**Project kick-off: driverless tow tractor with a stand-on driving place**

Our dealers' customers move trolley trains between stores and assembly lines. They want a tractor that runs its route alone, and that someone can step onto and drive by hand. We plan 120 a year.

**Work.** It tows 3,000 kg at 1.0 m/s over indoor concrete with 2% ramps and 5 mm floor lips, at 0 to 40 °C. One battery charge lasts 8 hours. Supply is 48 V, to suit the dealers' chargers, with at most 2,400 W of rated motor power. Many sites work two shifts, so an empty battery must be exchanged without a crane.

**Trolleys.** Drawbar eyes take a 25 mm pin, are up to 40 mm thick and sit centred 155 mm above the floor. A drawbar lays up to 100 kg on the hitch and pulls with up to 2,400 N.

**Route.** Magnetic tape is already laid, with radio tags 320 mm to its right. Routes keep 500 mm clear beside the truck.

**Size.** At most 1,900 mm long, 1,150 wide and 1,550 high, and 1,150 kg ready to run, for goods lifts. It must turn within an outer radius of 1,600 mm.

**Driver.** One person of 100 kg stands on it, on a step no higher than 270 mm and at least 300 mm deep. The hand controls must bear 300 N.

**People.** With the full train it must stop before a person in its path, also one lying down, 200 mm high. ISO 3691-4 applies.

**Service.** Dealers must be able to change a worn drive tyre on site with hand tools and a jack, without opening anything that holds oil.

We cut, bend, weld, machine, paint and assemble in-house. Regular suppliers cover castings, forgings, gears, springs, plastic mouldings, printed parts, rubber, glass fibre, wiring, circuit boards and heat treatment.

---

**What a three-tonne train asks**

Train, truck and driver come to 3,000 + 1,000 + 100 = 4,100 kg. With 2% rolling resistance, the level takes 4,100 × 9.81 × 0.02 = 0.8 kN, and a 2% ramp doubles that to 1.6 kN. At 1.0 m/s this is 1.6 kW at the tyre, so a 2 kW traction motor leaves 400 W for steering within the 2,400 W.

**One wheel that pulls and steers**

Two driven rear wheels could steer by pulling unequally. But a train that pulls 2,400 N sideways, 255 mm behind the rear axle, turns the truck with 612 Nm, or 890 N per wheel over a 690 mm track. Pulling straight back, it takes 1,200 N from each. At an angle in between, one wheel needs up to √(1,200² + 890²) = 1,500 N, so two drives must be sized for 3,000 N together.

I choose one driven and steered front wheel and two plain rear wheels, 820 mm behind it. At 90° of steering the truck turns about the middle of its rear axle, and the bumper's corner sweeps 1,421 mm. The narrow front footing needs two acetal anti-tip pads, 30 mm above the floor.

**The motor on the steering axis**

A motor lying beside the wheel would be about 330 mm long with brake and encoder. Starting at the fork's face, 98 mm out, it would sweep a radius of 428 mm, and the battery bay begins at 210 mm. So the motor stands upright through the slewing ring and turns with the fork.

A bought 3:1 bevel gearbox and two spur stages, 19 to 65 and 17 to 54 teeth, give 32.6 in all. At 2,450 rpm the 254 mm tyre runs at 1.0 m/s. The motor's 7.7 Nm become 251 Nm, or about 220 Nm after losses: 1.73 kN at the tyre. The 300 Nm peak gives 2.36 kN.

The 11 Nm spring-applied brake holds 11 × 32.6 / 0.127 = 2.8 kN. About 600 kg should rest on this wheel, which would need a friction of 0.48 for that force. Both figures are to be tested.

Turning the 127 mm wide tyre at rest takes about 0.8 × 5,900 N × 0.032 m = 150 Nm. A 400 W servo with 1.27 Nm, a 30:1 gearbox and a 19-tooth pinion on the ring's 114 teeth give 180:1, rated at 200 Nm. Two steel posts stop the fork at 95°.

**Changing the tyre with the oil left in**

The spur gears run in oil on the left of the fork, in a sand-cast iron case, a shape that plate would need many sealed seams to make. The shaft, hub and gears stay in place when the tyre is changed. The right fork plate is held by four M10 screws and two dowels, and the rim by six M10 bolts.

To clear the shaft, the wheel moves 170 mm right. Its edge then stands 233 mm from the centre, inside cheeks at 240 mm. A sleeve ground to length restores the bearing play when the wheel nut is tightened.

The gears in the oil are case-hardened 16MnCr5 and the wheel shaft is 42CrMo4. Hub and rim are turned from S235.

**A battery that rolls out**

Twenty-four lead-acid cells of 270 Ah hold 13 kWh. At 80% discharge that allows 1.3 kW for 8 hours. Steady running on the level needs about 0.8 / 0.75 = 1.1 kW, plus some 0.15 kW for controls.

A 16-hour battery would add 394 kg and break the weight limit. Lithium cells would save nearly 300 kg, but the drive wheel needs about half of that for grip. So I keep lead-acid and exchange it: six rollers carry the tray at 222 mm, just over the 218 mm sill, and it leaves sideways once a door and a keeper are off. Gas escapes through 176 cm² of slots above the cells.

**Seeing over the bumper**

With full braking the train slows at 2,820 N / 4,100 kg = 0.69 m/s². From 1 m/s it needs 730 mm, plus about 180 mm of response: 910 mm. Down a 2% ramp only 0.49 m/s² remain, and it needs 1,200 mm. That is the laser scanner's job. A level beam under 200 mm would strike the bumper when it is set high, so the scanner looks over it, 4° down. At the end of its 1,600 mm field the beam is 132 mm high. Just beyond the top of a ramp the floor falls 2,165 × 0.02 = 43 mm by there, and the beam passes 132 + 43 = 175 mm above it. At 3° it would pass at 208 mm, over someone lying.

The bumper covers creeping at 0.25 m/s, where the train stops in 78 mm (45 mm of it braking), or 100 mm down the ramp. Foam uses about half its depth, so 110 mm of stroke would need some 220 mm of it. A 3 mm polycarbonate band on spring hinges gives 110 mm of stroke while standing 150 mm ahead of the skirt. Four chain stays hold switches on, and a blow slackens a stay or turns a hinge. Slots let the band be raised 16 mm as the drive tyre wears.

**A frame from cut plate**

At 120 a year, laser-cut S235 needs no tooling. Side plates and cheeks are 10 mm thick. The 20 mm drive plate carries the slewing ring and is never welded. It lies on two rails, machined once they are welded to the cheeks, with eight M10 screws and two dowels.

Rear tyres of 216 mm fit under the platform, so the mat lies at 241 mm. The 254 mm front size would raise it to 279 mm and miss the limit.

The hitch has two 20 mm jaws, 55 mm apart. At 2,400 N its 25 mm pin sees 2,400 × 75 / 4 = 45 Nm, or 34 MPa at its locking groove. A spring plunger locks it down or holds it up.

**Driver's controls and covers**

The tiller steers by wire, since the servo that follows the route can also obey the driver. Its stem runs in two ball bearings with a felt friction ring. Printed nylon suits the hollow grips and head at this volume.

The nose is one rolled steel sheet. Bonnet, console and doors are vacuum-formed ABS, which needs only simple tools. Lamp housings are printed in resin.

**Leads, assembly and service**

The motor's leads make a turn and a quarter round the steering axis, so the coil absorbs 90° each way. Power passes a fuse on the battery pole, a plug on the wall in front of the driver, a main fuse and a contactor.

The frame is welded and painted first. Rear wheels and the finished drive unit come in from below, and motor and steering gear from above. Electrics, shell, console, bonnet, bumper and battery follow. The oil's level plug and filler are reached at full left lock through the battery bay, so topping up needs the battery out.

**Check against the brief**

The model that follows still lacks the roller stand for the battery, a higher guide sensor, a higher upper hitch jaw and more scanners, which hold up its release.

- Train, speed and ramp: not yet shown. 1.73 kN against 1.6 kN leaves under a tenth, on guessed rolling resistance and losses, which have to be measured. Beyond 10° of steering, in reverse, and for 1,600 mm after every stop, speed is limited to 0.25 m/s or less.
- Motor power and supply: met, 2,400 W and 48 V.
- Eight hours: to be tested; even level running takes 1.25 of the 1.3 kW, so ramps and the cells' loss at 0 °C have to be worked out first.
- Battery exchange without a crane: missed until there is a roller stand beside the truck. The battery rolls out, but the stand has to be worked out: latched to the truck, with an end stop, and adjustable from 222 down to 200 mm, as tyres worn by a third let the loaded truck down by nearly 20 mm.
- Hitch: met for 2,400 N and 100 kg, with 34 MPa in the pin and 981 × 70 / 6,900 = 10 MPa in the lower jaw, of 235. A 40 mm eye's top, at 175 mm, meets the upper jaw, at 185 mm, once tyre wear has lowered the hitch by 10 mm: that jaw must sit higher.
- Tape and tags: met, with the tag reader 320 mm to the right.
- Size: met, about 1,700 × 1,016 × 1,382 mm of 1,900 × 1,150 × 1,550.
- Mass: met on an estimate of 1,000 of 1,150 kg; to be weighed.
- Turning: met, 1,421 of 1,600 mm.
- Step: met, 241 mm high (limit 270) and 349 mm deep (least 300). For 100 kg: met, 981 N × 329 / 4 = 81 Nm on a 200 mm strip of the 6 mm platform, or 67 MPa of 235.
- Hand load of 300 N: not fully shown. The grip's hollow loop sees at most about 21 MPa, of printed PA12's 48 at 20 °C; its screwed roots, heat and repeated pulls have to be tested.
- Floor lips: missed by the guide sensor. The pads pass by calculation, with 10 mm left under the pads when a third of the drive tyre's rubber is gone. At the foot of a ramp 10 − 180 × 0.02 = 6 mm are left on such a tyre; pads 2 mm longer would leave 4 mm. The sensor's edge, 33 mm high and 298 mm ahead of the wheel, keeps 33 − 20 × 1,118 / 1,000 − 298 × 0.02 = 4.7 mm there, less than a lip, so it must sit higher. The bumper, 565 mm ahead of the wheel, would have 15 − 565 × 0.02 = 4 mm there if it sank to 15 mm, so the dealer raises it as soon as it is down to 20 mm, which leaves 9 mm. Its clearance, the loaded tyre's squash and the greater tilt have to be tested.
- Stopping for people: met by calculation, driving forward, for someone whom the field reaches from afar (1,200 of 1,600 mm down a ramp). Missed for someone who comes to lie within 640 mm of the bumper, or within 1,120 mm just beyond the top of a ramp: only the bumper finds them. After every stop the safety controller lets the truck only creep at 0.25 m/s for the field's 1,600 mm, to suit the bumper's stroke. Down a ramp only 10 of its 110 mm are left, which the band may use up before it trips, and the response is guessed: measure that, or slow the creep. With the beam 4° down, false stops at a ramp's foot have to be tested. The dealer sets the scanner anew at every tyre change, as 10 mm of wear on the rear tyres alone lifts the beam's end by 10 × 2,165 / 820 = 26 mm. Beyond a ramp's top that makes 201 mm, over someone lying, so he must also set it before such wear. Missed in reverse too, as nothing looks back; reversing needs a driver. The safety controller refuses it unless the foot switch is held. Both misses stay open until more scanners cover them. The bumper's flanks also taper to nothing, so the 500 mm beside the route is essential.
- Tyre change: met, with the gear case shut, if the dealer brings a rim with its tyre pressed on. A jack can slip under a plain sill, so each sill has two notches: the rear one lifts the rear, the front one the drive wheel. The front one lies 710 mm ahead of the rear axle, and the centre of mass about 820 × 600 / 1,000 = 492 mm. The only brake acts on the lifted wheel, so the dealer chocks the rear wheels first. Then he lifts one side after the other, and stands with slotted heads under both sills, beside the front notches, hold the truck while the wheel is out.
- 0 to 40 °C, bumper switching and ISO 3691-4: to be tested.

design.py (build123d, millimetres) builds the pieces and their assembly, and ends with product, the parts list, where each made piece names the folder of its shop programs. Its other words: bodies: what moves as one, the first standing still; joins: how the copies of a body hold; joints: a tree, each at 0 in the pose drawn; stops: copies that meet at the end of a range; couples: gears, screws, belts and cables; rolls: how it runs on the floor; cables: drawn only; order: each copy with the way it comes from, and how far; show: about six seconds of the product at work; along: threaded on before the wire is fixed; carries: the load of its use; yearly: how many are made in a year; spec: the ratings, loads, sizes and flows of such a product; drives: what moves each axis; tools: tool points with their payload; unit: two parts of one bought reducer or screw. Part 1 of 6:

FILE: design.py
"""Stand-on tow AGV: three wheels, the front one drives and steers. The nose looks along -y and stands at y = 0."""

import math
from functools import cache

from build123d import *


# ---- Front shell
HALF = 425
SHELL_T, NOSE_R, NOSE_Z, NOSE_LEAN = 2, 150, 320, 4
NOSE = Pos(0, 0, NOSE_Z) * Rot(-NOSE_LEAN, 0, 0)
SKIRT_LINE = 221  # lower edge of the shell
CHIN_DROP, CHIN_END = 20, 70  # how far the lower edge falls, and the angle round the corner where it steps down
NOTCH_X, NOTCH_Z = 259, 718  # inner lower corner of a lamp
NOTCH_SIDE = [(181, 760), (232, 792), (288, 861)]  # y, z: the lamp's edge on the side
SHOULDER_X, SHOULDER_Y, SHOULDER_Z, SHOULDER_R, SHOULDER_ANGLE = 234, 63, 785, 40, 30
TAIL = [(943, 976), (1008, 905)]  # y, z: slanted rear edge
TAIL_FLANGE, TAIL_SCREW = 42, (398, 17)  # flange and screw on the rear bulkhead
TAB_T, TAB_W, TAB_L, TAB_HOLE = 3, 40, 40, 23  # tabs welded inside the shell
FOOT_TABS, LAMP_TAB_X, LAMP_TAB_Y = (325, 490), 250, 240  # the feet stand behind the lamps, open to a driver from above
DOOR_FOOT_Y, DOOR_TOP = 540, (585, 847)
BADGE_FOOT, BADGE_TOP, BADGE_H, BADGE_DEPTH = 174, 152, 72, 9

# ---- Bonnet: yellow rim and black top panel, formed ABS
HOOD_Y, HOOD_Z, HOOD_SLOPE = 45, 837, 10
HOOD = Pos(0, HOOD_Y, HOOD_Z) * Rot(HOOD_SLOPE, 0, 0)
COVER_T, COVER_R = 4, 10
BLUNT = 2.5  # trimmed off the foot of a rear slope
RIM_ROWS = [(0, 0, 420, 0, 170), (44, 1, 415, 11, 165), (107, 3, 388, 42, 140)]  # height at the front, rise, half width, front, corner radius
RIM_LENGTH, RIM_BACK = 893, 44  # foot of the rear slope, and its lean
PANEL_HALF, PANEL_FRONT, PANEL_R, SEAM = 354, 64, 108, 1.5
SCOOP_START, SCOOP_FRONT, SCOOP_BACK, SCOOP_LENGTH, SCOOP_ANGLE = 37, 215, 154, 155, 4
STOP_AT, BUTTON_HOLE = 92, 22.5  # along the top from its front edge; IEC 60947-5-1 panel hole
RIM_LOCK = (464, 31)
PANEL_SCREWS = [(-308, 55), (308, 55)]
LEDGE_INSET, LEDGE_HALF, LEDGE_END = 9, 325, 680  # strip that bonds rim and panel

# ---- Console and tiller
CONSOLE_FOOT, CONSOLE_TOP, CONSOLE_HALF, CONSOLE_DRAFT = 992, 1176, 255, 3
CONSOLE_FRONT, CONSOLE_LEAN, CONSOLE_BOW = 504, 23, 660
CONSOLE_BACK, DASH_LEAN, CONSOLE_T, CONSOLE_R = 785, 35, 3.5, 8
OPENING_HALF, OPENING_NOSE, OPENING_CORNER = 266, 425, 485  # where the console passes the top panel
RESET_AT, ANTENNA_AT = (215, 735), (785, 1132)
KEY_AT, REAR_STOP_AT, DISPLAY_AT = (-125, -70), (-195, -70), (165, -85)  # on the dash
DISPLAY_CASE = (124, 88)
VENT_W, VENT_PITCH = 10, 20  # outlets for the battery's gas, too narrow for a finger
DASH_VENTS = [(side * (100 + VENT_PITCH * k), -22) for side in (1, -1) for k in range(7)]  # at the highest point over the battery
TILLER_Y, TILLER_BASE_D, TILLER_BASE_H = 622, 175, 22
TILLER = Pos(0, TILLER_Y, CONSOLE_TOP)
HEAD_W, NECK_W, HEAD_FOOT = 94, 72, 35
HEAD_SIDE = [(-58, 35), (62, 35), (120, 88, 20), (128, 132), (36, 136, 6), (-50, 94, 8)]  # y, z from the tiller's base
NECK_SIDE = [(30, 110), (105, 84), (186, 140, 14), (190, 180, 14), (158, 206, 14), (118, 204, 10), (36, 140)]
THROTTLE_AT = (148, 158)
GRIP_TILT, GRIP_ROOT = 31, (14, 76)
GRIP = Pos(0, *GRIP_ROOT) * Rot(GRIP_TILT, 0, 0)
GRIP_ROWS = [(47, 0, 0, 49, 23), (80, 1, 4, 48, 23), (112, 6, 13, 44, 22), (141, 18, 32, 36, 20), (163, 41, 60, 25, 18), (173, 70, 82, 18, 17), (175, 100, 90, 17, 17),
             (173, 127, 105, 17, 17), (161, 147, 140, 17, 17), (140, 154, 176, 17, 17), (116, 154, 180, 17, 17), (93, 154, 180, 17, 17), (70, 154, 180, 17, 17)]  # x, up the loop, heading, half width, half depth
TENON_AT, TENON, GRIP_ROOT_WALL = (14, 75), (44, 26, 34), 12  # of a grip in the head
HEAD_WALL, KEY_WINDOW, HORN_KEY_X = 6, (54, 78), -15
THROTTLE_SQUARE, THROTTLE_SPIGOT, THROTTLE_SWING, SENSOR_SCREWS, WING_GAP, WING_SCREW = 6, 12, 30, 26, 0.5, (10, 4.5)
TILLER_BOSS_D, TILLER_BOSS_H, TILLER_BOLTS, ANGLE_SCREWS, CONSOLE_SPACER = 70, 50, (104, 60), 59, 16
STEM_D, STEM_BORE, STEM_FLANGE, STEM_END, HEAD_SCREWS = 25, 10, 90, -78, (56, 38)
STOP_PIN_D, STOP_PIN_R, STOP_SLOT, TILLER_SWING, STEM_TIP, STEM_FLAT = 10, 34, 10.6, 90, 19.94, (9, 17)

# ---- Lamps and front band
LENS_R, LENS_T, LAMP_INNER, LAMP_BACK = 156, 3, 222, 300
PRINT_WALL, LAMP_FEET, LAMP_GAP = 2.5, (700, 765), 0.5
LAMP_CENTRE = (255, 170)  # axis of the lens, in the bonnet's frame
LENS_OUTLINE = [(-103, -5), (-84, -92, 8), (66, -92, 30), (104, -72, 30), (146, -5)]  # seen along the corner's diagonal
LIGHT_BARS = [(-93, 129, -19, 17), (-78, 112, -43, 13), (-52, 78, -64, 12), (-44, 70, -82, 5)]  # from, to, height, width
LAMP_WALL, LAMP_BOSS, LAMP_BOARD, LAMP_BOARD_AT, LAMP_BOARD_SCREWS = 96, 88, (150, 58), (0, -47), 136  # the board is changed from behind
BAND_T, BAND_H, BAND_HALF = 4, 68, 238

# ---- Doors
DOOR_REAR, DOOR_GAP = 997, 3
DOOR_STEP = [(655, 255, 14), (972, 255, 14), (972, 792, 14), (668, 740, 14)]
DOOR_PANEL = [(722, 290, 22), (945, 290, 22), (945, 712, 22), (726, 660, 22)]
STEP_DEPTH, PANEL_DEPTH = 6, 8
DOOR_LOCK = (693, 712)
HOOK_Y, HOOK_L = 840, 220
KEEPER_T, KEEPER_W, KEEPER_SCREWS = 12, 44, (150, 190)  # bar that keeps the battery in
TONGUE_W, POCKET_T, POCKET_Z, POCKET_PLAY = 32, 2, (140, 205), (1, 1.5)  # its foot stands in a pocket, with play in width and depth
DOOR_VENTS = [(628 + 2 * k, 365 + 48 * k) for k in range(7)]

# ---- Bumper: the band trips within 10 of travel, and within 20 on its flanks. Ahead it has 110, and from the creep speed of 0.25 m/s the full train stops in 78 (100 down a 2 % slope).
# Its flanks have 80 where they are widest, against the 56 that a turn needs, and run out flush into the body's sides
BUMPER_Z, BUMPER_H, BUMPER_T = 32, 155, 3
BUMPER_FRONT, BUMPER_FLAT, BUMPER_R, BUMPER_TOE = -195, 293, 215, 24
BUMPER_SPRING = 20  # the corners are formed this much more open than they sit, so the front pulls each middle stay with about 4 N
STIFFENER_X, STIFFENER_Z, STIFFENER_H = 235, 85, 80
MIDDLE_STAY_Z, STAY_BAND_X, STAY_SKIRT_X, CORNER_STAY_Z, STAY_BAND_ANGLE, STAY_SKIRT_ANGLE = 127, 15, 115, 105, 48, 17
STAY_RISE = 8  # toward the skirt: half of the band's lift, so a stay is as taut in either setting
STAY_SCREWS, CORNER_STAY_HOLE, STAY_SPOT_FACE = (48, 24), 14, (11, 3)  # pitch, and height over the stay; at the corners the heads sit in spot faces
STAY_TRAVEL, STAY_SWITCH = 3, (62, 44, 50)  # each stay holds a switch pulled; it opens when the stay gives 1
STAY_STUD, STAY_TAKE_UP, STAY_NUT_H = 12, 4, 2.5  # a corner stay's eye is screwed in until the rod is on its stop, then half a turn to a turn more, and locked
EYE_REACH, EYE_R, EYE_WIRE, CHAIN_WIRE = 20, 9, 4, 3
HINGE_Y, HINGE_Z, HINGE_H, HINGE_PINS, HINGE_U, HINGE_SWING = 310, 110, 75, 64, 9.5, 30  # double-acting spring hinge inside the sill, wound to shut with 0.8 Nm more than its switch opens it
LEAF_T, SPACER, SPACER_U, SPACER_Z, SWITCH_Z, LEAF_SCREWS = 5, 20, 13.5, 78, 93, (125, 170)
CLAMP_W, OUTER_CLAMP_T, CLAMP_SCREWS = 70, 3, [(-25, -45), (-25, 60), (25, 0)]  # two where the band comes in
BUMPER_END_X, BUMPER_END_Y = HALF - OUTER_CLAMP_T - 3, HINGE_Y + CLAMP_W / 2  # clamp and screw heads lie within the body's width
HINGE_X = BUMPER_END_X - BUMPER_T - LEAF_T - SPACER - SPACER_U
# The band's ends have slots. Their width lets it be clamped level, on blocks, against its sag; as soon as the tyre has let it down to 20 it is lifted, so 9 stay clear at the foot of a 2 % ramp
BAND_SLOT, BAND_LIFT = 8, 2 * STAY_RISE
BAND_NOTCH, BAND_NOTCH_Z = (HINGE_Y - 70, HINGE_Y + 56), BUMPER_Z + BUMPER_H + BAND_LIFT + 2  # in the sill, with room for the clamp's swing
BRIDGE_Z, BRIDGE_LAP, WELD_LAND, HINGE_PLATE_END = (100, 290), 70, 8, (HINGE_Y + 65, 195)

# ---- Chassis
PLATE_T, SILL_Z, SILL_TOP, PLATFORM_Z, TAIL_Y = 10, 75, 218, 236, 1355
SKIRT_T, SKIRT_Y, SKIRT_R, SKIRT_Z, DECK_Z = 6, -45, 150, 45, 192
WALL_Y = 140  # face of the front wall, behind the scanner
INNER = HALF - PLATE_T
POST = [(1062, PLATFORM_Z), (1016, 600), (1012, 896)]  # rear edge of the body
JACK_Y, SCANNER_Z = (480, 900), 225  # jacking notches ahead of the centre of mass and behind it
# The scanner is set on a target to look down: at the end of its 1600 field the beam is 132 high, 175 just beyond the top of a 2 % ramp, 72 on a worn tyre and 29 on that tyre at a ramp's foot.
# On the level it meets a lying person, 200 high, from there to 640 ahead of the bumper; the full train stops from 1 m/s in 910
SCANNER_TILT, SCANNER_TRIM, ROLL_TRIM = 4, 3, 2  # degrees; each way in the arc slots; mm each way in the wall's slots
CRADLE, CRADLE_SCREWS, CRADLE_SCREW_Z, CRADLE_NUT = (94, 68, 22), 44, 12, (6.4, 8.7)  # width, length, height of its sides; pivot to lock screw; clinch nut M5
EAR_H, EAR_RELIEF, PIVOT_HOLE = 24, 16, 5.1
# Bulkheads, bays and wheels
BULKHEAD_Y, BULKHEAD_TOP, REAR_WALL_Y, THIN_T, THICK_T = 580, 935, 1000, 6, 20
CHEEK_X, BED_Z, BED_FRONT, BED_HALF, CHIN_Z = 240, 495, 110, 412, 324  # between the cheeks the drive wheel slides right off its shaft
BED_TOP = BED_Z + THICK_T
PAD_AT, PAD_D, PAD_GAP, PAD_RECESS, GUSSET_T = (372, 190), 60, 30, 19.5, 12  # the pads stay 10 clear when the loaded drive tyre has lost a third of its rubber, and 6 at the foot of a 2 % ramp
INCH = 25.4
STEER_Y, WHEEL_D, WHEEL_W, HUB_D = 370, 254, 127, 6.5 * INCH  # press-on tyre 10 x 5 x 6 1/2
REAR_Y, TRACK, REAR_D, REAR_W, REAR_HUB_D = 1190, 690, 216, 102, 4.5 * INCH  # press-on tyre 8 1/2 x 4 x 4 1/2
TYRE_BAND, KNURL_L = 5, 35  # the hubs are knurled under the tyres' bands
TYRE_FIT, SEAT_FIT, GEAR_FIT, BALL_FIT, JOURNAL_FIT = 0.09, 0.03, 0.05, 0.012, 0.02  # interference: tyre band; bearing cup, hub or first gear; final gear; ball bearing; cone
FACING = 2  # taken off a seat
BED_RAIL, BED_SCREW_X, BED_SCREW_PITCH, BED_GAP = (54, 420, 16), CHEEK_X + 30, 124, 3  # width, length, outer edge to the screws; the drive plate touches only the rails
BED_RAIL_Y, BED_RAIL_T = WALL_Y + PLATE_T + 2 + BED_RAIL[1] / 2, THICK_T - FACING
STUB_FLANGE, STUB_BOLTS, STUB_PILOT, HUB_START, CUP_DEPTH = 90, 68, 25, 19, 27
AXLE_X = TRACK / 2 - REAR_W / 2 - HUB_START
HITCH_Y, HITCH_Z, HITCH_BOLTS, JAW_Z, PIN_D, PIN_TIP, PIN_LIFT = 1445, 156, (160, 100), (110, 185), 25, 95, 90
LOCK_PIN, LOCK_OUT, LOCK_STROKE, LOCK_THREAD = 5, 8, 5, 22  # indexing plunger M10 x 1 with an extended pin
BRACKET_W, BRACKET_H, BRACKET_L, BRACKET_T, BRACKET_SCREWS, SENSOR_PITCH = 120, 72, 85, 3, (98, 55), (50, 50)
GUIDE_Z, TAG_X = 62, -320
PEDAL_AT, PEDAL_SCREWS, MAT_T = (150, 1110), 90, 5
WIRE_HOLE, WIRE_X, WIRE_Z, BED_HOLES, PLUG_HOLE, CHIN_HOLE = 32, 150, 100, [(-330, 250), (330, 250)], (-170, 860), (0, 110)
WALL_HOLES, KEY_HOLE = [(side * (CHEEK_X + 50), WIRE_Z + 20) for side in (1, -1)], 20
BAY_VENTS, BAY_VENT_H = [(-380 + VENT_PITCH * k, 835) for k in range(18)], 100  # 176 cm2 above the cells; the bay is open below, between the rollers

# ---- Hood support
RAIL_X, RAIL, RAIL_TOP, RAIL_ENDS, TUBE, TUBE_WALL = 383, (30, 50), 8, (265, 868), 30, 2
CROSS_TUBES, TUBE_BOLTS, LEDGE_Y = [(565, 911), (875, 966)], 700, 845  # the screws lie beside the console, so support, console and tiller come off as one
FRAME_T, FRAME_W = 6, 160

# ---- Battery: 24 cells 3 PzS 270 (IEC 60254-2, 198 x 65) on rollers
CELL, CELL_H, CELLS, POLE_H, TRAY_T, TRAY_H = (198, 65), 472, (4, 6), 24, 4, 513
BATTERY_Y, BATTERY_Z = 795, 222
TRAY = (CELLS[0] * CELL[0] + 2 * TRAY_T + 4, CELLS[1] * CELL[1] + 2 * TRAY_T + 2)
POLE_X = (CELL[0] - CELL[1]) / 2
POLE_FUSE = (-32, 30)  # bolted on the positive pole: where its own terminal lies, aside and up
ROLLER_D, ROLLER_SPAN, ROLLER_X, SPINDLE_D, ROLLER_RAIL_Z = 50, 348, [-350 + 140 * k for k in range(6)], 12, (125, 210)

# ---- Drive unit: 3 x 65/19 x 54/17 = 32.6, so 2450 rpm at the motor is 1.0 m/s, 7.7 Nm pull 1.7 kN at the tyre, and the brake holds 2.8 kN
BEVEL_RATIO, FIRST, FINAL = 3, (2.5, 19, 65), (2.5, 17, 54)  # module, pinion, wheel
BACKLASH, KEYWAY_R = 0.12, 0.5
WHEEL_Z = WHEEL_D / 2
LAY_Z = WHEEL_Z + FINAL[0] * (FINAL[1] + FINAL[2]) / 2
CROSS_Z = LAY_Z + FIRST[0] * (FIRST[1] + FIRST[2]) / 2
FORK_X, FORK_T, FORK_TOP_HALF, RIB_Y, RIB_Z, TABLE_Z, TABLE_D = 70, 28, 92, 68, 300, 434, 326
FORK_PLATE, FACED_TOP, JIG_Z = FORK_T + FACING, 404, 414  # both forks' plate; the gear fork is faced up to here, past the gasket
FORK_FACE, FORK_SCREWS, FORK_DOWEL = FORK_X + FORK_T, (320, 396), 358
BIG_TAPER, SMALL_TAPER = (50, 80, 20, 15.5), (30, 62, 17.25, 14)  # ISO 355 bearings 32010 and 30206: bore, outside, width, cup
BALL_6204, BALL_6005 = (20, 47, 14), (25, 47, 12)
BIG_SEAL, FORK_SEAL, HUB_SEAL = (45, 62, 7), (40, 52, 5), (40, 62, 7)  # DIN 3760 lip seals
SEAL_LIP, SEAL_LEDGE, SEAL_SUNK, SEAL_LEAD = 1.5, 3.5, 0.5, 1.2  # a seal's shoulder, thick and wide; the seal lies this far under a lead-in of 30 degrees, so deep
BIG_ROOM, SMALL_ROOM = (73, 4), (55, 2)  # behind a cup, for the cage and a puller's claws: bore, depth
BIG_CUP_X, SMALL_CUP_X = (FORK_X + SEAL_LIP + seal[2] + SEAL_SUNK + cage[1] for seal, cage in ((BIG_SEAL, BIG_ROOM), (FORK_SEAL, SMALL_ROOM)))
WEB_X, RIM_WEB_X, HUB_PILOT, PILOT_PLAY, HUB_FLANGE, WHEEL_BOLTS = 33, 15, 70, 0.06, 116, (94, 6)  # half widths of hub and rim's web; six M10 hold 1000 Nm by friction
SEAT_D, GEAR_SEAT, COLLAR_D = 36, 50, 60  # hub and final gear are pressed on: friction holds 650 and 1000 Nm against the brake's 360, and the keys back it
WHEEL_NUT, HUB_NUT = (30, 45, 7), (35, 52, 8)  # DIN 981 KM6 and KM7: thread, outside, width
WHEEL_TAB, HUB_TAB, TAB_WASHER_T, TAB_PLAY = (30, 38, 49, 5, 27.5), (35, 44, 57, 6, 32.5), 1.25, 0.2  # DIN 5406 MB6 and MB7: bore, ring, over the tabs, width of the inner tab, bore across it
FINAL_X, FIRST_X, PINION_X, LAY_END = (106, 136), (138, 160), (115, 137, 161), 175
WHEEL_KEY, GEAR_KEY, LAY_KEY = (10, 8, 56), (14, 9, 25), (8, 7, 18)  # DIN 6885 A
CASE_R, CASE_TAPER, CASE_WALL, CASE_DEPTH, CASE_FLANGE, CASE_RIM, CASE_DRAFT = 89, 32, 7, 65, 12, 21, 2
SUMP_Z, CASE_FOOT = WHEEL_Z + 14, 40  # centre of the lower arc; case and fork are cut off flat, higher than bumper and pads
GASKET_T, GASKET_GAP, END_PLAY, O_RING = 1, 0.8, 0.4, (96, 2, 1.5)  # as cut and as squeezed; behind the floating bearing; bore, cord, groove's depth
CASE_SCREW_R, CASE_BOSS, PLUG_BOSS, DRAIN_Z, LEVEL_Z, BREATHER_Z = 103, (66, 62, 83), 24, 76, 156, 347  # both big gears dip into the oil
GEARBOX, SNOUT_D, GEARBOX_BOLTS, SHAFT_D = 110, 60, 85, 22
GEARBOX_X, NECK_TOP, NECK_FLANGE = FORK_X + FACING, 110, 20  # its seat on the fork; its own flange, which centres and carries the motor
MOTOR_SIDE, MOTOR_PILOT, MOTOR_BOLTS, MOTOR_L, BRAKE_BOLTS, BRAKE_H, ENCODER_BOLTS = 130, 110, 145, 240, 112, 55, 66

# ---- Steering: 30 x 114/19 = 180
STEER_MODULE, RING_TEETH, PINION_TEETH, PLANET_RATIO = 3, 114, 19, 30
RING_BORE, RING_PILOT, RING_RACE, INNER_BOLTS, OUTER_BOLTS, RING_H, RING_COUNT = 186, 200, 262, 225, 300, 40, 12
PINION_R = STEER_MODULE * (RING_TEETH + PINION_TEETH) / 2
PINION_ANGLE, ENCODER_ANGLE, PINION_Z, STEER_RANGE = 40, 140, 458, 90
RING_Z, RING_SEAT = TABLE_Z + THICK_T - FACING, 270  # faced seats: on the turntable, and across the drive plate's underside
PLANET_PILOT, PLANET_BOLTS, PLANET_L, SERVO_BOLTS, ANGLE_PILOT, ANGLE_BOLTS = 80, 100, 115, 70, 66, 84  # servo: 60 flange, 50 pilot, 14 shaft
DOG_R, DOG_W, DOG_GAP, POST_R, POST_D, POST_ANGLE, LIMIT_Y = 198, 40, 2, 190, 25, 15, 28  # the switches see the dog at 92 degrees, the posts meet it at 95
PROXIMITY_THREAD, PROXIMITY_L = 60, 68
COIL_R, COIL_Z, COIL_PITCH = 110, 780, 28  # the motor's leads make a turn and a quarter round the axis, 860 long
ARM_T, ARM_W, ARM_Z, ARM_SCREWS, ARM_AT = 4, 56, 890, (32, 850), (-50, STEER_Y + COIL_R)  # holds their fixed end

# ---- Electrics
BOX, BOX_T, BOX_Y, FOOT_T, MOUNT_H, MOUNTS, CLINCH_HOLE = (420, 300, 110), 2, 105, 4, 20, (500, 56), 5.4  # its back is to the nose; under the lifted bonnet the lid slides up and off
BOX_Z = BED_TOP + MOUNT_H + FOOT_T + BOX[1] / 2
DIN_AT, DIN_L, DIN_SCREWS, COMPUTER_AT, COMPUTER_SCREWS = (0, 75), 350, 330, (-88, -72), (75, 75)
IO_BOARD, IO_BOARD_AT, IO_SCREWS, STANDOFF_H = (140, 90), (95, -72), (130, 80), 8
IO_PLUGS = {"J1": (-61, 22, 90), "J2": (-61, -23, 90), "J3": (61, -7, 90), "J4": (28, 36, 0)}  # place on the board, and angle
SOCKET_PITCH, SOCKET_WINDOW, SOCKET_SCREWS, SOCKET_DEPTH, SOCKET_V, SOCKET_TOP_X = (22, 26), (62, 104), 122, 48, -66, -110
FAN_X, FAN_SCREWS, FAN_DEPTH, LID_FLANGE, LID_SCREWS = 110, 50, 52, 22, 240
TRACTION_AT, TRACTION_SCREWS, SERVO_AT, SERVO_SCREWS = (-295, 700), (136, 192), (310, 720), (0, 146)
CONTACTOR_AT, FUSE_AT, SMALL_SCREWS = (-150, 690), (-150, 780), 76
PLUG_AT, PLUG_L, FEED_X, LEAD_X, LEAD_HOLE = (215, 820), 150, 30, 355, 90  # outside the rear bulkhead, in the operator's reach; the battery's half passes the large hole
PLUG_PLUS, PLUG_MINUS = 14, -14  # the contacts, the same in both halves
GYRO_AT, HORN_AT = (-330, 400), (330, 400)


# ---------------------------------------------------------------- Sketching aids
UP = (Align.CENTER, Align.CENTER, Align.MIN)
DOWN = (Align.CENTER, Align.CENTER, Align.MAX)
PITCH = {3: 0.5, 4: 0.7, 5: 0.8, 6: 1, 8: 1.25, 10: 1.5, 12: 1.75, 16: 2}
TAP_DRILL = {3: 2.5, 4: 3.3, 5: 4.2, 6: 5, 8: 6.8, 10: 8.5, 12: 10.2, 16: 14}
CLEAR = {3: 3.4, 4: 4.5, 5: 5.5, 6: 6.6, 8: 9, 10: 11, 12: 13.5, 16: 17.5}


def sin(a):
    return math.sin(math.radians(a))


def cos(a):
    return math.cos(math.radians(a))


def tan(a):
    return math.tan(math.radians(a))


def polar(r, a, centre=(0, 0)):
    return centre[0] + r * cos(a), centre[1] + r * sin(a)


def circle_of(d, count, first=0, centre=(0, 0)):
    return [polar(d / 2, first + 360 * k / count, centre) for k in range(count)]


def grid(w, h, centre=(0, 0)):
    """Corners of a rectangle; its two ends if it has no width or no height."""
    return sorted({(centre[0] + i * w / 2, centre[1] + j * h / 2) for i in (-1, 1) for j in (-1, 1)})


def both(half):
    """An outline that is symmetric about u = 0, from its right half."""
    return [*half, *((-u, *rest) for u, *rest in reversed(half) if u)]


def local(place, y, z):
    """A point of the side elevation in the frame of a piece."""
    p = (place.inverse() * Pos(0, y, z)).position
    return p.Y, p.Z


def facing(at, way, x=None):
    """A place whose z looks the given way."""
    return Plane(at, x_dir=x or ((0, 1, 0) if abs(way[0]) > 0.9 else (1, 0, 0)), z_dir=way).location


def outline(corners, plane=Plane.XY):
    """A face through corners (u, v) or (u, v, radius)."""
    turn = sum(a[0] * b[1] - b[0] * a[1] for a, b in zip(corners, [*corners[1:], corners[0]]))
    with BuildSketch() as sketch:
        Polygon(*[tuple(c[:2]) for c in corners][::1 if turn > 0 else -1], align=None)
        for c in corners:
            if len(c) > 2 and c[2]:
                fillet(sketch.vertices().sort_by_distance((c[0], c[1], 0))[0], c[2])
    return plane * sketch.face()


def shifted(corners, by, closed=True):
    """Corners moved to the left of their direction (inward, if they run anticlockwise)."""
    out, n = [], len(corners)
    for k, c in enumerate(corners):
        here = Vector(*c[:2])
        a = (here - Vector(*corners[k - 1][:2])).normalized() if k or closed else None
        b = (Vector(*corners[(k + 1) % n][:2]) - here).normalized() if k < n - 1 or closed else None
        a, b = a or b, b or a
        p = here + Vector(-a.Y - b.Y, a.X + b.X) * (by / (1 + a.dot(b)))
        out.append((p.X, p.Y, *(r - by * math.copysign(1, a.cross(b).Z) for r in c[2:])))
    return out


def strip(corners, t, plane=Plane.XY):
    """Section of bent sheet: corners (u, v, radius) lie on one face, the metal to their left."""
    return outline([*corners, *reversed(shifted(corners, t, closed=False))], plane)


def holes(places, d, plane=Plane.XY, depth=None):
    """Plain holes: right through, or to a depth below the plane."""
    with Locations(plane), Locations(*places):
        Cylinder(d / 2, depth or 3000, align=DOWN if depth else Align.CENTER, mode=Mode.SUBTRACT)


def tapped(places, d, plane, depth):
    """Blind tapped holes below the plane; the tap drill goes three pitches deeper."""
    core, floor = TAP_DRILL[d] / 2, depth + 3 * PITCH[d]
    holes(places, d, plane, depth)
    holes(places, 2 * core, plane, floor)
    with Locations(plane.offset(-floor)), Locations(*places):
        Cone(0, core, core / tan(59), align=DOWN, mode=Mode.SUBTRACT)


def turned(profile):
    """Revolves (radius, z) corners about z."""
    revolve(outline(profile, Plane.XZ), Axis.Z)


# ---------------------------------------------------------------- Front shell
def notch_height(y):
    """Lower edge of a lamp, which climbs round the corner."""
    start = (NOTCH_Z - NOSE_Z) * tan(NOSE_LEAN)
    return NOTCH_Z + (NOTCH_SIDE[0][1] - NOTCH_Z) * (y - start) / (NOTCH_SIDE[0][0] - start)


def corner_cut(rows, way):
    """Cutter whose face is square to the rolled corner: rows of (angle, height); it takes what lies that way."""
    ribs = [outline([(NOSE_R - 12, z), (NOSE_R + 12, z), (NOSE_R + 12, z + way * 600), (NOSE_R - 12, z + way * 600)],
                    Plane((HALF - NOSE_R, NOSE_R, 0), x_dir=(sin(a), -cos(a), 0), z_dir=(-cos(a), -sin(a), 0))) for a, z in rows]
    return Solid.make_loft([rib.outer_wire() for rib in ribs])


def tail_plane():
    """Outer face of the shell's rear flanges, seen in the side elevation."""
    (y0, z0), (y1, z1) = TAIL
    return Plane((0, (y0 + y1) / 2, (z0 + z1) / 2), x_dir=(1, 0, 0), z_dir=(0, z0 - z1, y1 - y0))


def make_front_shell():
    flat, bend = HALF - NOSE_R, 2 * SHELL_T
    notch, (_, side) = local(NOSE, (NOTCH_Z - NOSE_Z) * tan(NOSE_LEAN), NOTCH_Z)[1], local(NOSE, *NOTCH_SIDE[0])
    foot = local(NOSE, NOSE_R + (SKIRT_LINE - NOSE_Z) * tan(NOSE_LEAN), SKIRT_LINE)[1]
    back = tail_plane().z_dir * -(bend + 1)
    tail = [(y + back.Y, z + back.Z) for y, z in TAIL]
    crest = notch + SHOULDER_R * tan(SHOULDER_ANGLE / 2) + 2
    rise = local(NOSE, SHOULDER_Y, SHOULDER_Z)[1] - crest
    step = [(CHIN_END + (90 - CHIN_END) * k / 3, -CHIN_DROP + (foot + CHIN_DROP) * k / 3) for k in range(4)]
    with BuildPart() as shell:
        with BuildSketch(Plane.XY.offset(foot)):
            with Locations((flat, NOSE_R)):
                Circle(NOSE_R)
                Circle(NOSE_R - SHELL_T, mode=Mode.SUBTRACT)
                Rectangle(NOSE_R, NOSE_R, align=(Align.MIN, Align.MAX), mode=Mode.INTERSECT)
        extrude(amount=side - foot + 1)
        add(corner_cut([(a, notch + (side - notch) * (1 - cos(a))) for a in range(0, 91, 10)], 1), mode=Mode.SUBTRACT)
        add(corner_cut([(CHIN_END * k / 6, -CHIN_DROP * (k / 6) ** 2) for k in range(7)], -1), mode=Mode.SUBTRACT)
        add(corner_cut(step, -1), mode=Mode.SUBTRACT)
        side_edge = [(*NOTCH_SIDE[1], 100), NOTCH_SIDE[2], *tail, DOOR_TOP, (DOOR_FOOT_Y, SKIRT_LINE)]
        extrude(outline([(NOSE_R, foot), (NOSE_R, side), *((*local(NOSE, y, z), *r) for y, z, *r in side_edge)], Plane.YZ.offset(HALF)), -SHELL_T)
        edge = Plane(NOSE.inverse() * tail_plane().location)
        length = math.dist(*TAIL)
        extrude(strip([(HALF, -bend - 1), (HALF, 0, bend), (HALF - TAIL_FLANGE, 0)], SHELL_T, Plane(edge.origin, edge.x_dir, -edge.y_dir)), length / 2, both=True)
        holes([TAIL_SCREW], CLEAR[6], edge.offset(1), 5)
        mirror(about=Plane.YZ)
        badge = [(0, BADGE_H), (BADGE_TOP, BADGE_H, 16), (BADGE_FOOT, 0)]
        extrude(outline(both([*badge[1:], (flat, 0), (flat, notch), (NOTCH_X, notch)]), Plane.XZ), -SHELL_T)
        with BuildPart(mode=Mode.ADD):
            extrude(strip([(rise * tan(SHOULDER_ANGLE), crest + rise), (0, crest, SHOULDER_R), (0, notch)], SHELL_T, Plane.YZ), NOTCH_X, both=True)
            sight = Plane((0, 0, notch), x_dir=(1, 0, 0), z_dir=(0, -cos(SHOULDER_ANGLE / 2), sin(SHOULDER_ANGLE / 2)))
            reach = sight.to_local_coords(Vector(0, rise * tan(SHOULDER_ANGLE), crest + rise)).Y
            extrude(outline(both([(NOTCH_X, -2), (NOTCH_X, 2), (SHOULDER_X, reach), (SHOULDER_X, reach + 9)]), sight), 100, both=True, mode=Mode.INTERSECT)
    return shell.part


def make_shell_tab():
    with BuildPart() as tab:
        extrude(outline(both([(TAB_W / 2, 0), (TAB_W / 2, TAB_L, 8)])), TAB_T)
        holes([(0, TAB_HOLE)], CLEAR[6])
    return tab.part


def lamp_tabs(side):
    """Undersides of the two tabs that a lamp stands on; y points away from the shell."""
    low, high = LAMP_FEET
    return [Pos(side * LAMP_TAB_X, (low - NOSE_Z) * tan(NOSE_LEAN) + SHELL_T / cos(NOSE_LEAN), low - TAB_T), Pos(side * (HALF - SHELL_T), LAMP_TAB_Y, high - TAB_T) * Rot(0, 0, side * 90)]


def make_badge_panel():
    """Recess at the foot of the nose, bonded behind the shell."""
    with BuildPart() as panel:
        extrude(outline(both([(BADGE_FOOT + 14, 0), (BADGE_TOP + 12, BADGE_H + 16, 20)]), Plane.XZ.offset(-SHELL_T)), -BADGE_DEPTH - 1)
        with BuildPart(mode=Mode.SUBTRACT):
            extrude(outline(both([(BADGE_FOOT, 0), (BADGE_TOP, BADGE_H, 16)]), Plane.XZ), -BADGE_DEPTH)
            extrude(outline([(0, -1), (SHELL_T + 0.5, -1), (BADGE_DEPTH, BADGE_H + 1), (0, BADGE_H + 1)], Plane.YZ), HALF, both=True, mode=Mode.INTERSECT)
    return panel.part


# ---------------------------------------------------------------- Bonnet
def top_plane(below=0):
    """The bonnet's top, from the middle of its front edge."""
    height, rise, _, front, _ = RIM_ROWS[2]
    return Plane(Pos(0, front, height) * Rot(rise, 0, 0)).offset(-below)


def back_plane(below=0):
    """The bonnet's rear slope, from the middle of its foot."""
    return Plane((0, RIM_LENGTH, 0), x_dir=(-1, 0, 0), z_dir=(0, cos(RIM_BACK), sin(RIM_BACK))).offset(-below)


def u_shape(half, front, r, back, plane=Plane.XY):
    return outline(both([(half, front, r), (half, back)]), plane)


@cache
def bonnet_body(wall=0):
    """The bonnet as a solid; with a wall, the room under it."""
    lean = lambda k, i: math.degrees(math.atan2(abs(RIM_ROWS[k + 1][i] - RIM_ROWS[k][i]), RIM_ROWS[k + 1][0] - RIM_ROWS[k][0]))
    sections = []
    for k, (height, rise, half, front, r) in enumerate(RIM_ROWS):
        drop = wall * (0, 0.3, 1)[k]
        side, nose = ((wall - drop * sin(a)) / cos(a) for a in (lean(min(k, 1), 2), lean(min(k, 1), 3)))
        plane = Plane(Pos(0, front, height) * Rot(rise, 0, 0)).offset(-drop)
        sections.append(u_shape(half - side, nose, r - side, RIM_LENGTH + 20, plane))
    with BuildPart() as body:
        loft(sections, ruled=True)
        split(bisect_by=back_plane(wall), keep=Keep.BOTTOM)
        on = lambda plane, e: all(abs(plane.to_local_coords(e @ t).Z) < 1e-3 for t in (0, 0.5, 1))
        fillet([e for e in body.edges() if on(top_plane(wall), e) or on(back_plane(wall), e) and not on(Plane.XY, e)], COVER_R - wall)
    return body.part


def panel_opening(gap=0):
    return u_shape(PANEL_HALF - gap, PANEL_FRONT + gap, PANEL_R - gap, RIM_LENGTH + 40, Plane.XY.offset(-10))


def lock_seat(side=1):
    """Where the bonnet's lock bears on the side of the rim."""
    (_, _, foot, *_), (height, rise, half, front, _) = RIM_ROWS[:2]
    y, z = RIM_LOCK
    crease = height + (y - front) * tan(rise)
    return Plane((side * (foot - (foot - half) * z / crease), y, z), x_dir=(0, side, 0), z_dir=(side * crease, 0, foot - half))


def make_rim():
    with BuildPart() as rim:
        add(bonnet_body())
        add(bonnet_body(COVER_T), mode=Mode.SUBTRACT)
        extrude(panel_opening(), 300, mode=Mode.SUBTRACT)
        split(bisect_by=Plane.XZ.offset(BLUNT - RIM_LENGTH))
        for side in (1, -1):
            holes([(0, 0)], CLEAR[8], lock_seat(side).offset(2), 10)
    return rim.part


def scoop(wall=0):
    """Shallow dish round the stop button; its floor runs out toward the front."""
    floor = Plane(top_plane(wall).location * Pos(0, SCOOP_START, 0) * Rot(-SCOOP_ANGLE, 0, 0))
    edge = shifted(both([(SCOOP_FRONT, -30), (SCOOP_BACK, SCOOP_LENGTH, 16)]), -wall * tan(15))
    return Solid.make_loft([outline(edge, floor).outer_wire(), outline(shifted(edge, -20 / tan(30)), floor.offset(20)).outer_wire()]), floor


@cache
def panel_body(wall=0):
    """Top and rear slope of the bonnet with the dish; with a wall, the tool that it is formed on."""
    height, rise, _, front, _ = RIM_ROWS[2]
    peak = ((RIM_LENGTH - height * tan(RIM_BACK) + front * tan(rise) * tan(RIM_BACK)) / (1 + tan(rise) * tan(RIM_BACK)))
    side = [(RIM_LENGTH + 30 * tan(RIM_BACK), -30), (peak, height + (peak - front) * tan(rise), COVER_R), (front, height)]
    with BuildPart() as body:
        skin = shifted(side, wall, closed=False)
        extrude(outline([*skin, (skin[-1][0], skin[0][1])], Plane.YZ), PANEL_HALF + 20, both=True)
        add(scoop(wall)[0], mode=Mode.SUBTRACT)
    return body.part


def console_opening():
    """Cut-out in the top panel, in the bonnet's frame."""
    half, nose, corner = OPENING_HALF, OPENING_NOSE, OPENING_CORNER
    with BuildSketch(Plane.XY.offset(-10)) as opening:
        with BuildLine():
            ThreePointArc((-half, corner), (0, nose), (half, corner))
            Polyline((half, corner), (half, RIM_LENGTH + 50), (-half, RIM_LENGTH + 50), (-half, corner))
        make_face()
        fillet(opening.vertices().sort_by(Axis.Y)[:2], CONSOLE_R)
    return opening.sketch


def stop_seat():
    """Where the stop button stands on the dish's floor, in the bonnet's frame."""
    return Plane(scoop()[1].location * Pos(0, STOP_AT - SCOOP_START, 0))


PANEL = top_plane().location * Rot(0, 180, 0)  # the top panel is drawn lying on its face
PANEL_FOOT, PANEL_PLAN = (PANEL.inverse() * Pos(0, RIM_LENGTH, 0)).position, Pos(0, -RIM_ROWS[2][3], 0)


def make_top_panel():
    own = PANEL.inverse()
    with BuildPart() as panel:
        add(own * panel_body())
        add(own * panel_body(COVER_T), mode=Mode.SUBTRACT)
        split(bisect_by=Plane.XY.offset(PANEL_FOOT.Z - 0.5), keep=Keep.BOTTOM)
        split(bisect_by=Plane.XZ.offset(BLUNT - PANEL_FOOT.Y))
        extrude(PANEL_PLAN * panel_opening(SEAM), 300, mode=Mode.INTERSECT)
        extrude(PANEL_PLAN * console_opening(), 300, mode=Mode.SUBTRACT)
        holes([(0, 0)], BUTTON_HOLE, Plane(own * stop_seat().offset(5).location), 20)
        holes(PANEL_SCREWS, CLEAR[6], Plane(own * back_plane(-5).location), 20)
    return panel.part


def make_bonnet_ledge():
    _, _, half, _, r = RIM_ROWS[2]
    with BuildPart() as ledge:
        extrude(u_shape(half - LEDGE_INSET, LEDGE_INSET, r - LEDGE_INSET, LEDGE_END), COVER_T)
        extrude(u_shape(LEDGE_HALF, SCOOP_START - 1, r - 20, LEDGE_END + 1), COVER_T, mode=Mode.SUBTRACT)
    return ledge.part


# ---------------------------------------------------------------- Console
def dash_plane(below=0):
    """The console's rear face, from the middle of its upper edge; y runs up it."""
    return Plane((0, CONSOLE_BACK, CONSOLE_TOP), x_dir=(-1, 0, 0), z_dir=(0, cos(DASH_LEAN), sin(DASH_LEAN))).offset(-below)


@cache
def console_body(wall=0, foot=CONSOLE_FOOT):
    top, half = CONSOLE_TOP - wall, CONSOLE_HALF - wall
    bow = Pos(0, CONSOLE_FRONT, CONSOLE_TOP) * Rot(-CONSOLE_LEAN, 0, 0) * Pos(0, CONSOLE_BOW, 0)
    with BuildPart() as body:
        extrude(outline(both([(half + (CONSOLE_TOP - foot) * tan(CONSOLE_DRAFT), foot), (half + wall * tan(CONSOLE_DRAFT), top)]), Plane.XZ), -1100)
        with Locations(bow * Rot(0, 0, 90)):
            Cylinder(CONSOLE_BOW - wall, 1200, mode=Mode.INTERSECT)
        split(bisect_by=dash_plane(wall), keep=Keep.BOTTOM)
        fillet([e for e in body.edges() if e.bounding_box().max.Z > foot + 1], CONSOLE_R - wall)
    return body.part


def make_console():
    lid = Plane.XY.offset(CONSOLE_TOP + 1)
    with BuildPart() as console:
        add(console_body())
        add(console_body(CONSOLE_T), mode=Mode.SUBTRACT)
        split(bisect_by=Plane.XZ.offset(BLUNT - CONSOLE_BACK - (CONSOLE_TOP - CONSOLE_FOOT) * tan(DASH_LEAN)))
        holes([(0, TILLER_Y)], TILLER_BOSS_D + 2, lid, 10)
        holes(grid(*TILLER_BOLTS, (0, TILLER_Y)), CONSOLE_SPACER + 0.5, lid, 10)
        holes([RESET_AT], BUTTON_HOLE, lid, 10)
        holes([KEY_AT, REAR_STOP_AT, DISPLAY_AT], BUTTON_HOLE, dash_plane(-1), 10)
        holes(DASH_VENTS, VENT_W, dash_plane(-1), 10)
        holes([(0, 0)], 8.5, antenna_seat().offset(1), 10)
    return console.part


def antenna_seat():
    y, z = ANTENNA_AT
    return Plane((CONSOLE_HALF + (CONSOLE_TOP - z) * tan(CONSOLE_DRAFT), y, z), x_dir=(0, 1, 0), z_dir=(cos(CONSOLE_DRAFT), 0, sin(CONSOLE_DRAFT)))


# ---------------------------------------------------------------- Lamps (bonnet's frame, left side; the right ones are mirrored)
def lamp_drum(r, inner=LAMP_INNER):
    """Solid behind a lamp's face of that radius."""
    x, y = LAMP_CENTRE
    with BuildPart() as drum:
        extrude(outline([(inner, y - r), (x + r, y - r, r), (x + r, 330), (inner, 330)], Plane.XY.offset(-220)), 240)
    return drum.part


def lamp_sight(ahead=0):
    """Plane square to the corner's diagonal."""
    return Plane((*LAMP_CENTRE, 0), x_dir=(1, 1, 0), z_dir=(1, -1, 0)).offset(ahead)


def lamp_layer(sketch, r0, r1):
    """What a sketch on the diagonal covers between two radii of the lamp's face."""
    with BuildPart() as layer:
        extrude(sketch, 200)
        add(lamp_drum(r1), mode=Mode.INTERSECT)
        add(lamp_drum(r0, LAMP_INNER - 9), mode=Mode.SUBTRACT)
    return layer.part


def light_bars(gap=0):
    with BuildSketch(lamp_sight()) as bars:
        for start, end, height, width in LIGHT_BARS:
            with Locations(((start + end) / 2, height)):
                SlotOverall(end - start + 2 * gap, width + 2 * gap)
    return bars.sketch


def lens_outline(inset=0):
    return outline(shifted(LENS_OUTLINE, inset), lamp_sight())


@cache
def make_left_lamp_lens():
    with BuildPart() as lens:
        add(lamp_layer(lens_outline(), LENS_R - LENS_T, LENS_R))
        extrude(light_bars(0.3), 200, mode=Mode.SUBTRACT)
    return lens.part


@cache
def make_left_light_guide():
    with BuildPart() as guide:
        add(lamp_layer(lens_outline(4), LENS_R - 2 * LENS_T, LENS_R - LENS_T))
        add(lamp_layer(light_bars(), LENS_R - LENS_T - 1, LENS_R + 2))
    return guide.part


@cache
def lamp_body(wall=0):
    """Drum, sill and cheeks of a lamp as a solid; with a wall, the room behind them."""
    nose, side, front = (Plane(HOOD.inverse() * place) for place in (NOSE, Plane.YZ.location, Plane.XZ.location))
    inside, inner, cheek = SHELL_T + 0.4 - 4 * wall, LAMP_INNER - wall, NOTCH_SIDE[2][0]
    sill = [(-40, notch_height(-40)), NOTCH_SIDE[0], (*NOTCH_SIDE[1], 100), NOTCH_SIDE[2], (cheek, 950), (-40, 950)]
    brow = [(NOTCH_X + 7, NOTCH_Z - 20), (HALF + 20, NOTCH_Z - 20), (HALF + 20, 950), (LAMP_INNER - 9, 950), (LAMP_INNER - 9, SHOULDER_Z), (SHOULDER_X, SHOULDER_Z)]
    with BuildPart() as body:
        extrude(outline([(inner, inside), (HALF - inside, inside, NOSE_R - inside), (HALF - inside, 400), (inner, 400)], nose), 700)
        with BuildPart(mode=Mode.SUBTRACT):
            extrude(outline(shifted(sill, -wall), side), HALF + 20)
            extrude(outline(shifted(brow, -wall), front), -400, mode=Mode.INTERSECT)
        add(lamp_drum(LENS_R - wall, inner))
        if not wall:
            extrude(outline([(0, NOTCH_Z + 4), (30, NOTCH_Z + 4), (SHOULDER_Y + 12, SHOULDER_Z), (SHOULDER_Y + 12, SHOULDER_Z + 1), (0, SHOULDER_Z + 1)], side), NOTCH_X + 7, mode=Mode.SUBTRACT)  # under the shoulder
            add(lamp_drum(LENS_R))
            extrude(outline([(-50, LAMP_FEET[0]), (LAMP_BACK, LAMP_FEET[0]), (LAMP_BACK, 950), (-50, 950)], side), HALF + 5, mode=Mode.INTERSECT)
            split(bisect_by=Plane.XY.offset(-LAMP_GAP), keep=Keep.BOTTOM)
    return body.part


@cache
def make_left_lamp_housing():
    feet, screws = [HOOD.inverse() * tab * Pos(0, TAB_HOLE, TAB_T) for tab in lamp_tabs(1)], grid(LAMP_BOARD_SCREWS, 0, LAMP_BOARD_AT)
    band = Pos(0, LAMP_CENTRE[1] - LENS_R + BAND_T, 1)
    with BuildPart() as housing:
        add(lamp_body())
        with BuildPart(mode=Mode.SUBTRACT):  # a thin skin, but for the lens's frame, the board's two ears, two feet and the band's seat
            add(lamp_body(PRINT_WALL))
            add(lamp_layer(lens_outline(-3), LENS_R - 9, LENS_R + 1), mode=Mode.SUBTRACT)
            with BuildPart(mode=Mode.SUBTRACT):
                with Locations(lamp_sight(LAMP_WALL)), Locations(LAMP_BOARD_AT):
                    Box(2 * LENS_R, 24, 4, align=DOWN)
                add(lamp_drum(LENS_R - 1), mode=Mode.INTERSECT)
            with Locations(*feet):
                Cylinder(8, 70, align=UP, mode=Mode.SUBTRACT)
            with Locations(band * Pos(0, 3, 0)):
                Box(2 * BAND_HALF + 7, 20, BAND_H + 5, align=(Align.CENTER, Align.MAX, Align.MAX), mode=Mode.SUBTRACT)
        add(lamp_layer(lens_outline(-0.3), LENS_R - LENS_T, LENS_R + 1), mode=Mode.SUBTRACT)
        add(lamp_layer(lens_outline(3.5), LENS_R - 2 * LENS_T - 0.3, LENS_R), mode=Mode.SUBTRACT)
        extrude(outline(shifted(LENS_OUTLINE, 6), lamp_sight(LAMP_WALL)), 100, mode=Mode.SUBTRACT)
        with Locations(lamp_sight(LAMP_WALL)), Locations(LAMP_BOARD_AT):
            Box(LAMP_BOARD_SCREWS - 12, 30, 12, mode=Mode.SUBTRACT)
        with Locations(lamp_sight(LAMP_BOSS)), Locations(*screws):
            Cylinder(4.5, 12, align=UP)
        holes(screws, 2.3, lamp_sight(LAMP_BOSS + 12), 13)
        with Locations(band):
            Box(2 * BAND_HALF + 1, 20, BAND_H + 2, align=(Align.CENTER, Align.MAX, Align.MAX), mode=Mode.SUBTRACT)
        for foot in feet:
            holes([(0, 0)], 8.1, Plane(foot * Rot(180, 0, 0)), 13.5)
    return housing.part


def mirrored(part):
    with BuildPart() as other:
        add(part)
        mirror(about=Plane.YZ, mode=Mode.REPLACE)
    return other.part


def make_right_lamp_lens():
    return mirrored(make_left_lamp_lens())


def make_right_light_guide():
    return mirrored(make_left_light_guide())


def make_right_lamp_housing():
    return mirrored(make_left_lamp_housing())


def make_front_band():
    with BuildPart() as band:
        with BuildSketch():
            RectangleRounded(2 * BAND_HALF, BAND_H, 2)
        extrude(amount=BAND_T)
    return band.part


# ---------------------------------------------------------------- Doors (x along the vehicle, y up, outer face at z = 0)
def door_outline():
    """A door stands on the sill, outboard of its centre of mass, so unlocked it leans on the keeper."""
    (y, z), (y1, z1) = DOOR_TOP, TAIL[1]
    edge = [(DOOR_REAR + DOOR_GAP, z + (z1 - z) * (DOOR_REAR - y) / (y1 - y), 7), (y, z, 7), (DOOR_FOOT_Y, SILL_TOP - DOOR_GAP, 7), (DOOR_REAR + DOOR_GAP, SILL_TOP - DOOR_GAP, 7)]
    return shifted(edge, DOOR_GAP)

def door_dishes(wall=0):
    """The two steps that are sunk into a door; with a wall, as its inner face has them."""
    dishes, level = [], -wall
    for edge, depth in ((DOOR_STEP, STEP_DEPTH), (DOOR_PANEL, PANEL_DEPTH)):
        edge = shifted(edge, -wall * tan(35 / 2))
        rims = [outline(shifted(edge, -1 / tan(35)), Plane.XY.offset(level + 1)), outline(shifted(edge, depth / tan(35)), Plane.XY.offset(level - depth))]
        dishes.append(Solid.make_loft([rim.outer_wire() for rim in rims]))
        level -= depth
    return dishes


@cache
def make_left_door():
    with BuildPart() as door:
        extrude(outline(door_outline()), -COVER_T)
        add(door_dishes(COVER_T))
        split(bisect_by=Plane.XY, keep=Keep.BOTTOM)
        add(door_dishes(), mode=Mode.SUBTRACT)
        holes([DOOR_LOCK], CLEAR[8])
        holes(DOOR_VENTS, 7)
    return door.part


def make_right_door():
    return mirrored(make_left_door())


def make_door_hook():
    """Bonded inside a door's foot, it reaches down behind the sill (x outward from the door's face, y up)."""
    with BuildPart() as hook:
        extrude(strip([(-PLATE_T - 0.5, SILL_TOP - 16), (-PLATE_T - 0.5, SILL_TOP + 1, 2), (-COVER_T, SILL_TOP + 13, 4), (-COVER_T, SILL_TOP + 33)], 2), HOOK_L / 2, both=True)
    return hook.part


def make_battery_keeper():
    """Bar inside the sill that keeps the battery in; the door's lock screws into its top."""
    y, z = DOOR_LOCK
    with BuildPart() as bar:
        extrude(outline(both([(TONGUE_W / 2, KEEPER_SCREWS[0] - 20, 10), (TONGUE_W / 2, POCKET_Z[1]), (KEEPER_W / 2, POCKET_Z[1]), (KEEPER_W / 2, z + 20, 6)])), KEEPER_T)
        holes([(0, v) for v in (*KEEPER_SCREWS, z)], 8)
    return bar.part


def make_keeper_pocket():
    """Channel welded inside the sill, y = 0. The keeper's shoulders rest on it, with the tapped holes behind the sill's"""
    half, deep, r = (TONGUE_W + POCKET_PLAY[0]) / 2 + POCKET_T, KEEPER_T + POCKET_PLAY[1] + POCKET_T, 2 * POCKET_T
    with BuildPart() as pocket:
        extrude(strip([(half, 0), (half, deep, r), (-half, deep, r), (-half, 0)], POCKET_T, Plane.XY.offset(POCKET_Z[0])), POCKET_Z[1] - POCKET_Z[0])
    return pocket.part


# ---------------------------------------------------------------- Tiller (its own frame, on top of the console)
def head_slope():
    """The head's sloping top, in front of the keys."""
    (y1, z1, _), (y0, z0, _) = HEAD_SIDE[4:]
    return Plane((0, (y0 + y1) / 2, (z0 + z1) / 2), x_dir=(1, 0, 0), z_dir=(0, z0 - z1, y1 - y0))


def key_slope():
    (y1, z1, _), (y0, z0) = NECK_SIDE[5:]
    return Plane((0, (y0 + y1) / 2, (z0 + z1) / 2), x_dir=(1, 0, 0), z_dir=(0, z0 - z1, y1 - y0))


def make_tiller_head():
    (w, h, deep), (x, y) = TENON, (HEAD_SCREWS[0] / 2, HEAD_SCREWS[1] / 2)
    under = Plane(facing((0, 0, HEAD_FOOT), (0, 0, -1)))
    with BuildPart() as head:
        extrude(outline(HEAD_SIDE, Plane.YZ), HEAD_W / 2, both=True)
        chamfer(head.edges().group_by(Axis.X)[0] + head.edges().group_by(Axis.X)[-1], 2)
        with BuildPart():
            neck = extrude(outline(NECK_SIDE, Plane.YZ), NECK_W / 2, both=True)
            chamfer(neck.edges().group_by(Axis.X)[0] + neck.edges().group_by(Axis.X)[-1], 2)
        with BuildPart(mode=Mode.SUBTRACT):  # hollow, but for the grips' sockets and the bosses
            for side, wide in ((HEAD_SIDE, HEAD_W), (NECK_SIDE, NECK_W)):
                extrude(outline(shifted(side, PRINT_WALL), Plane.YZ), wide / 2 - PRINT_WALL, both=True)
            with Locations(*[(side * HEAD_W / 2, *TENON_AT) for side in (1, -1)]):
                Box(2 * deep + 6, w + 7, h + 7, mode=Mode.SUBTRACT)
            with Locations(Plane.XY.offset(HEAD_FOOT)), Locations(*grid(*HEAD_SCREWS)):
                Cylinder(7, TENON_AT[1] - h / 2 - HEAD_FOOT, align=UP, mode=Mode.SUBTRACT)
            with Locations(*[facing((side * NECK_W / 2, *THROTTLE_AT), (side, 0, 0)) for side in (1, -1)]):
                Cylinder(18, HEAD_WALL, align=DOWN, mode=Mode.SUBTRACT)
            with Locations(head_slope()), Locations((HORN_KEY_X, 0)):
                Cylinder(9, 8, align=DOWN, mode=Mode.SUBTRACT)
        with Locations(key_slope()):
            Box(*KEY_WINDOW, 30, mode=Mode.SUBTRACT)
        with Locations(*[(side * HEAD_W / 2, *TENON_AT) for side in (1, -1)]):
            Box(2 * deep + 1, w + 0.5, h + 0.5, mode=Mode.SUBTRACT)
        holes([(0, 0)], STEM_BORE, under, 10)
        holes(grid(2 * x, 0, (0, -y)), CLEAR[5], under, 30)
        holes(grid(2 * x, 0, (0, y)), 6, under, 11)
        holes([(HORN_KEY_X, 0)], 12.3, head_slope(), 19)
        holes([THROTTLE_AT], THROTTLE_SPIGOT + 0.6, Plane.YZ)
        cheek = Plane.YZ.offset(NECK_W / 2)
        holes(grid(0, SENSOR_SCREWS, THROTTLE_AT), CLEAR[3], cheek, HEAD_WALL)
        holes(grid(0, SENSOR_SCREWS, THROTTLE_AT), 6.2, cheek, 3)
    return head.part


def grip_loft(wall=0):
    with BuildPart() as body:
        for x, up, heading, wide, thick in GRIP_ROWS:
            end = {GRIP_ROWS[0][:2]: GRIP_ROOT_WALL, GRIP_ROWS[-1][:2]: 4}.get((x, up), 0) if wall else 0
            with BuildSketch(Plane((x + end, up, 0), x_dir=(-sin(heading), cos(heading), 0), z_dir=(cos(heading), sin(heading), 0))):
                RectangleRounded(2 * (wide - wall), 2 * (thick - wall), thick - 4 - wall)
        loft()
    return body.part
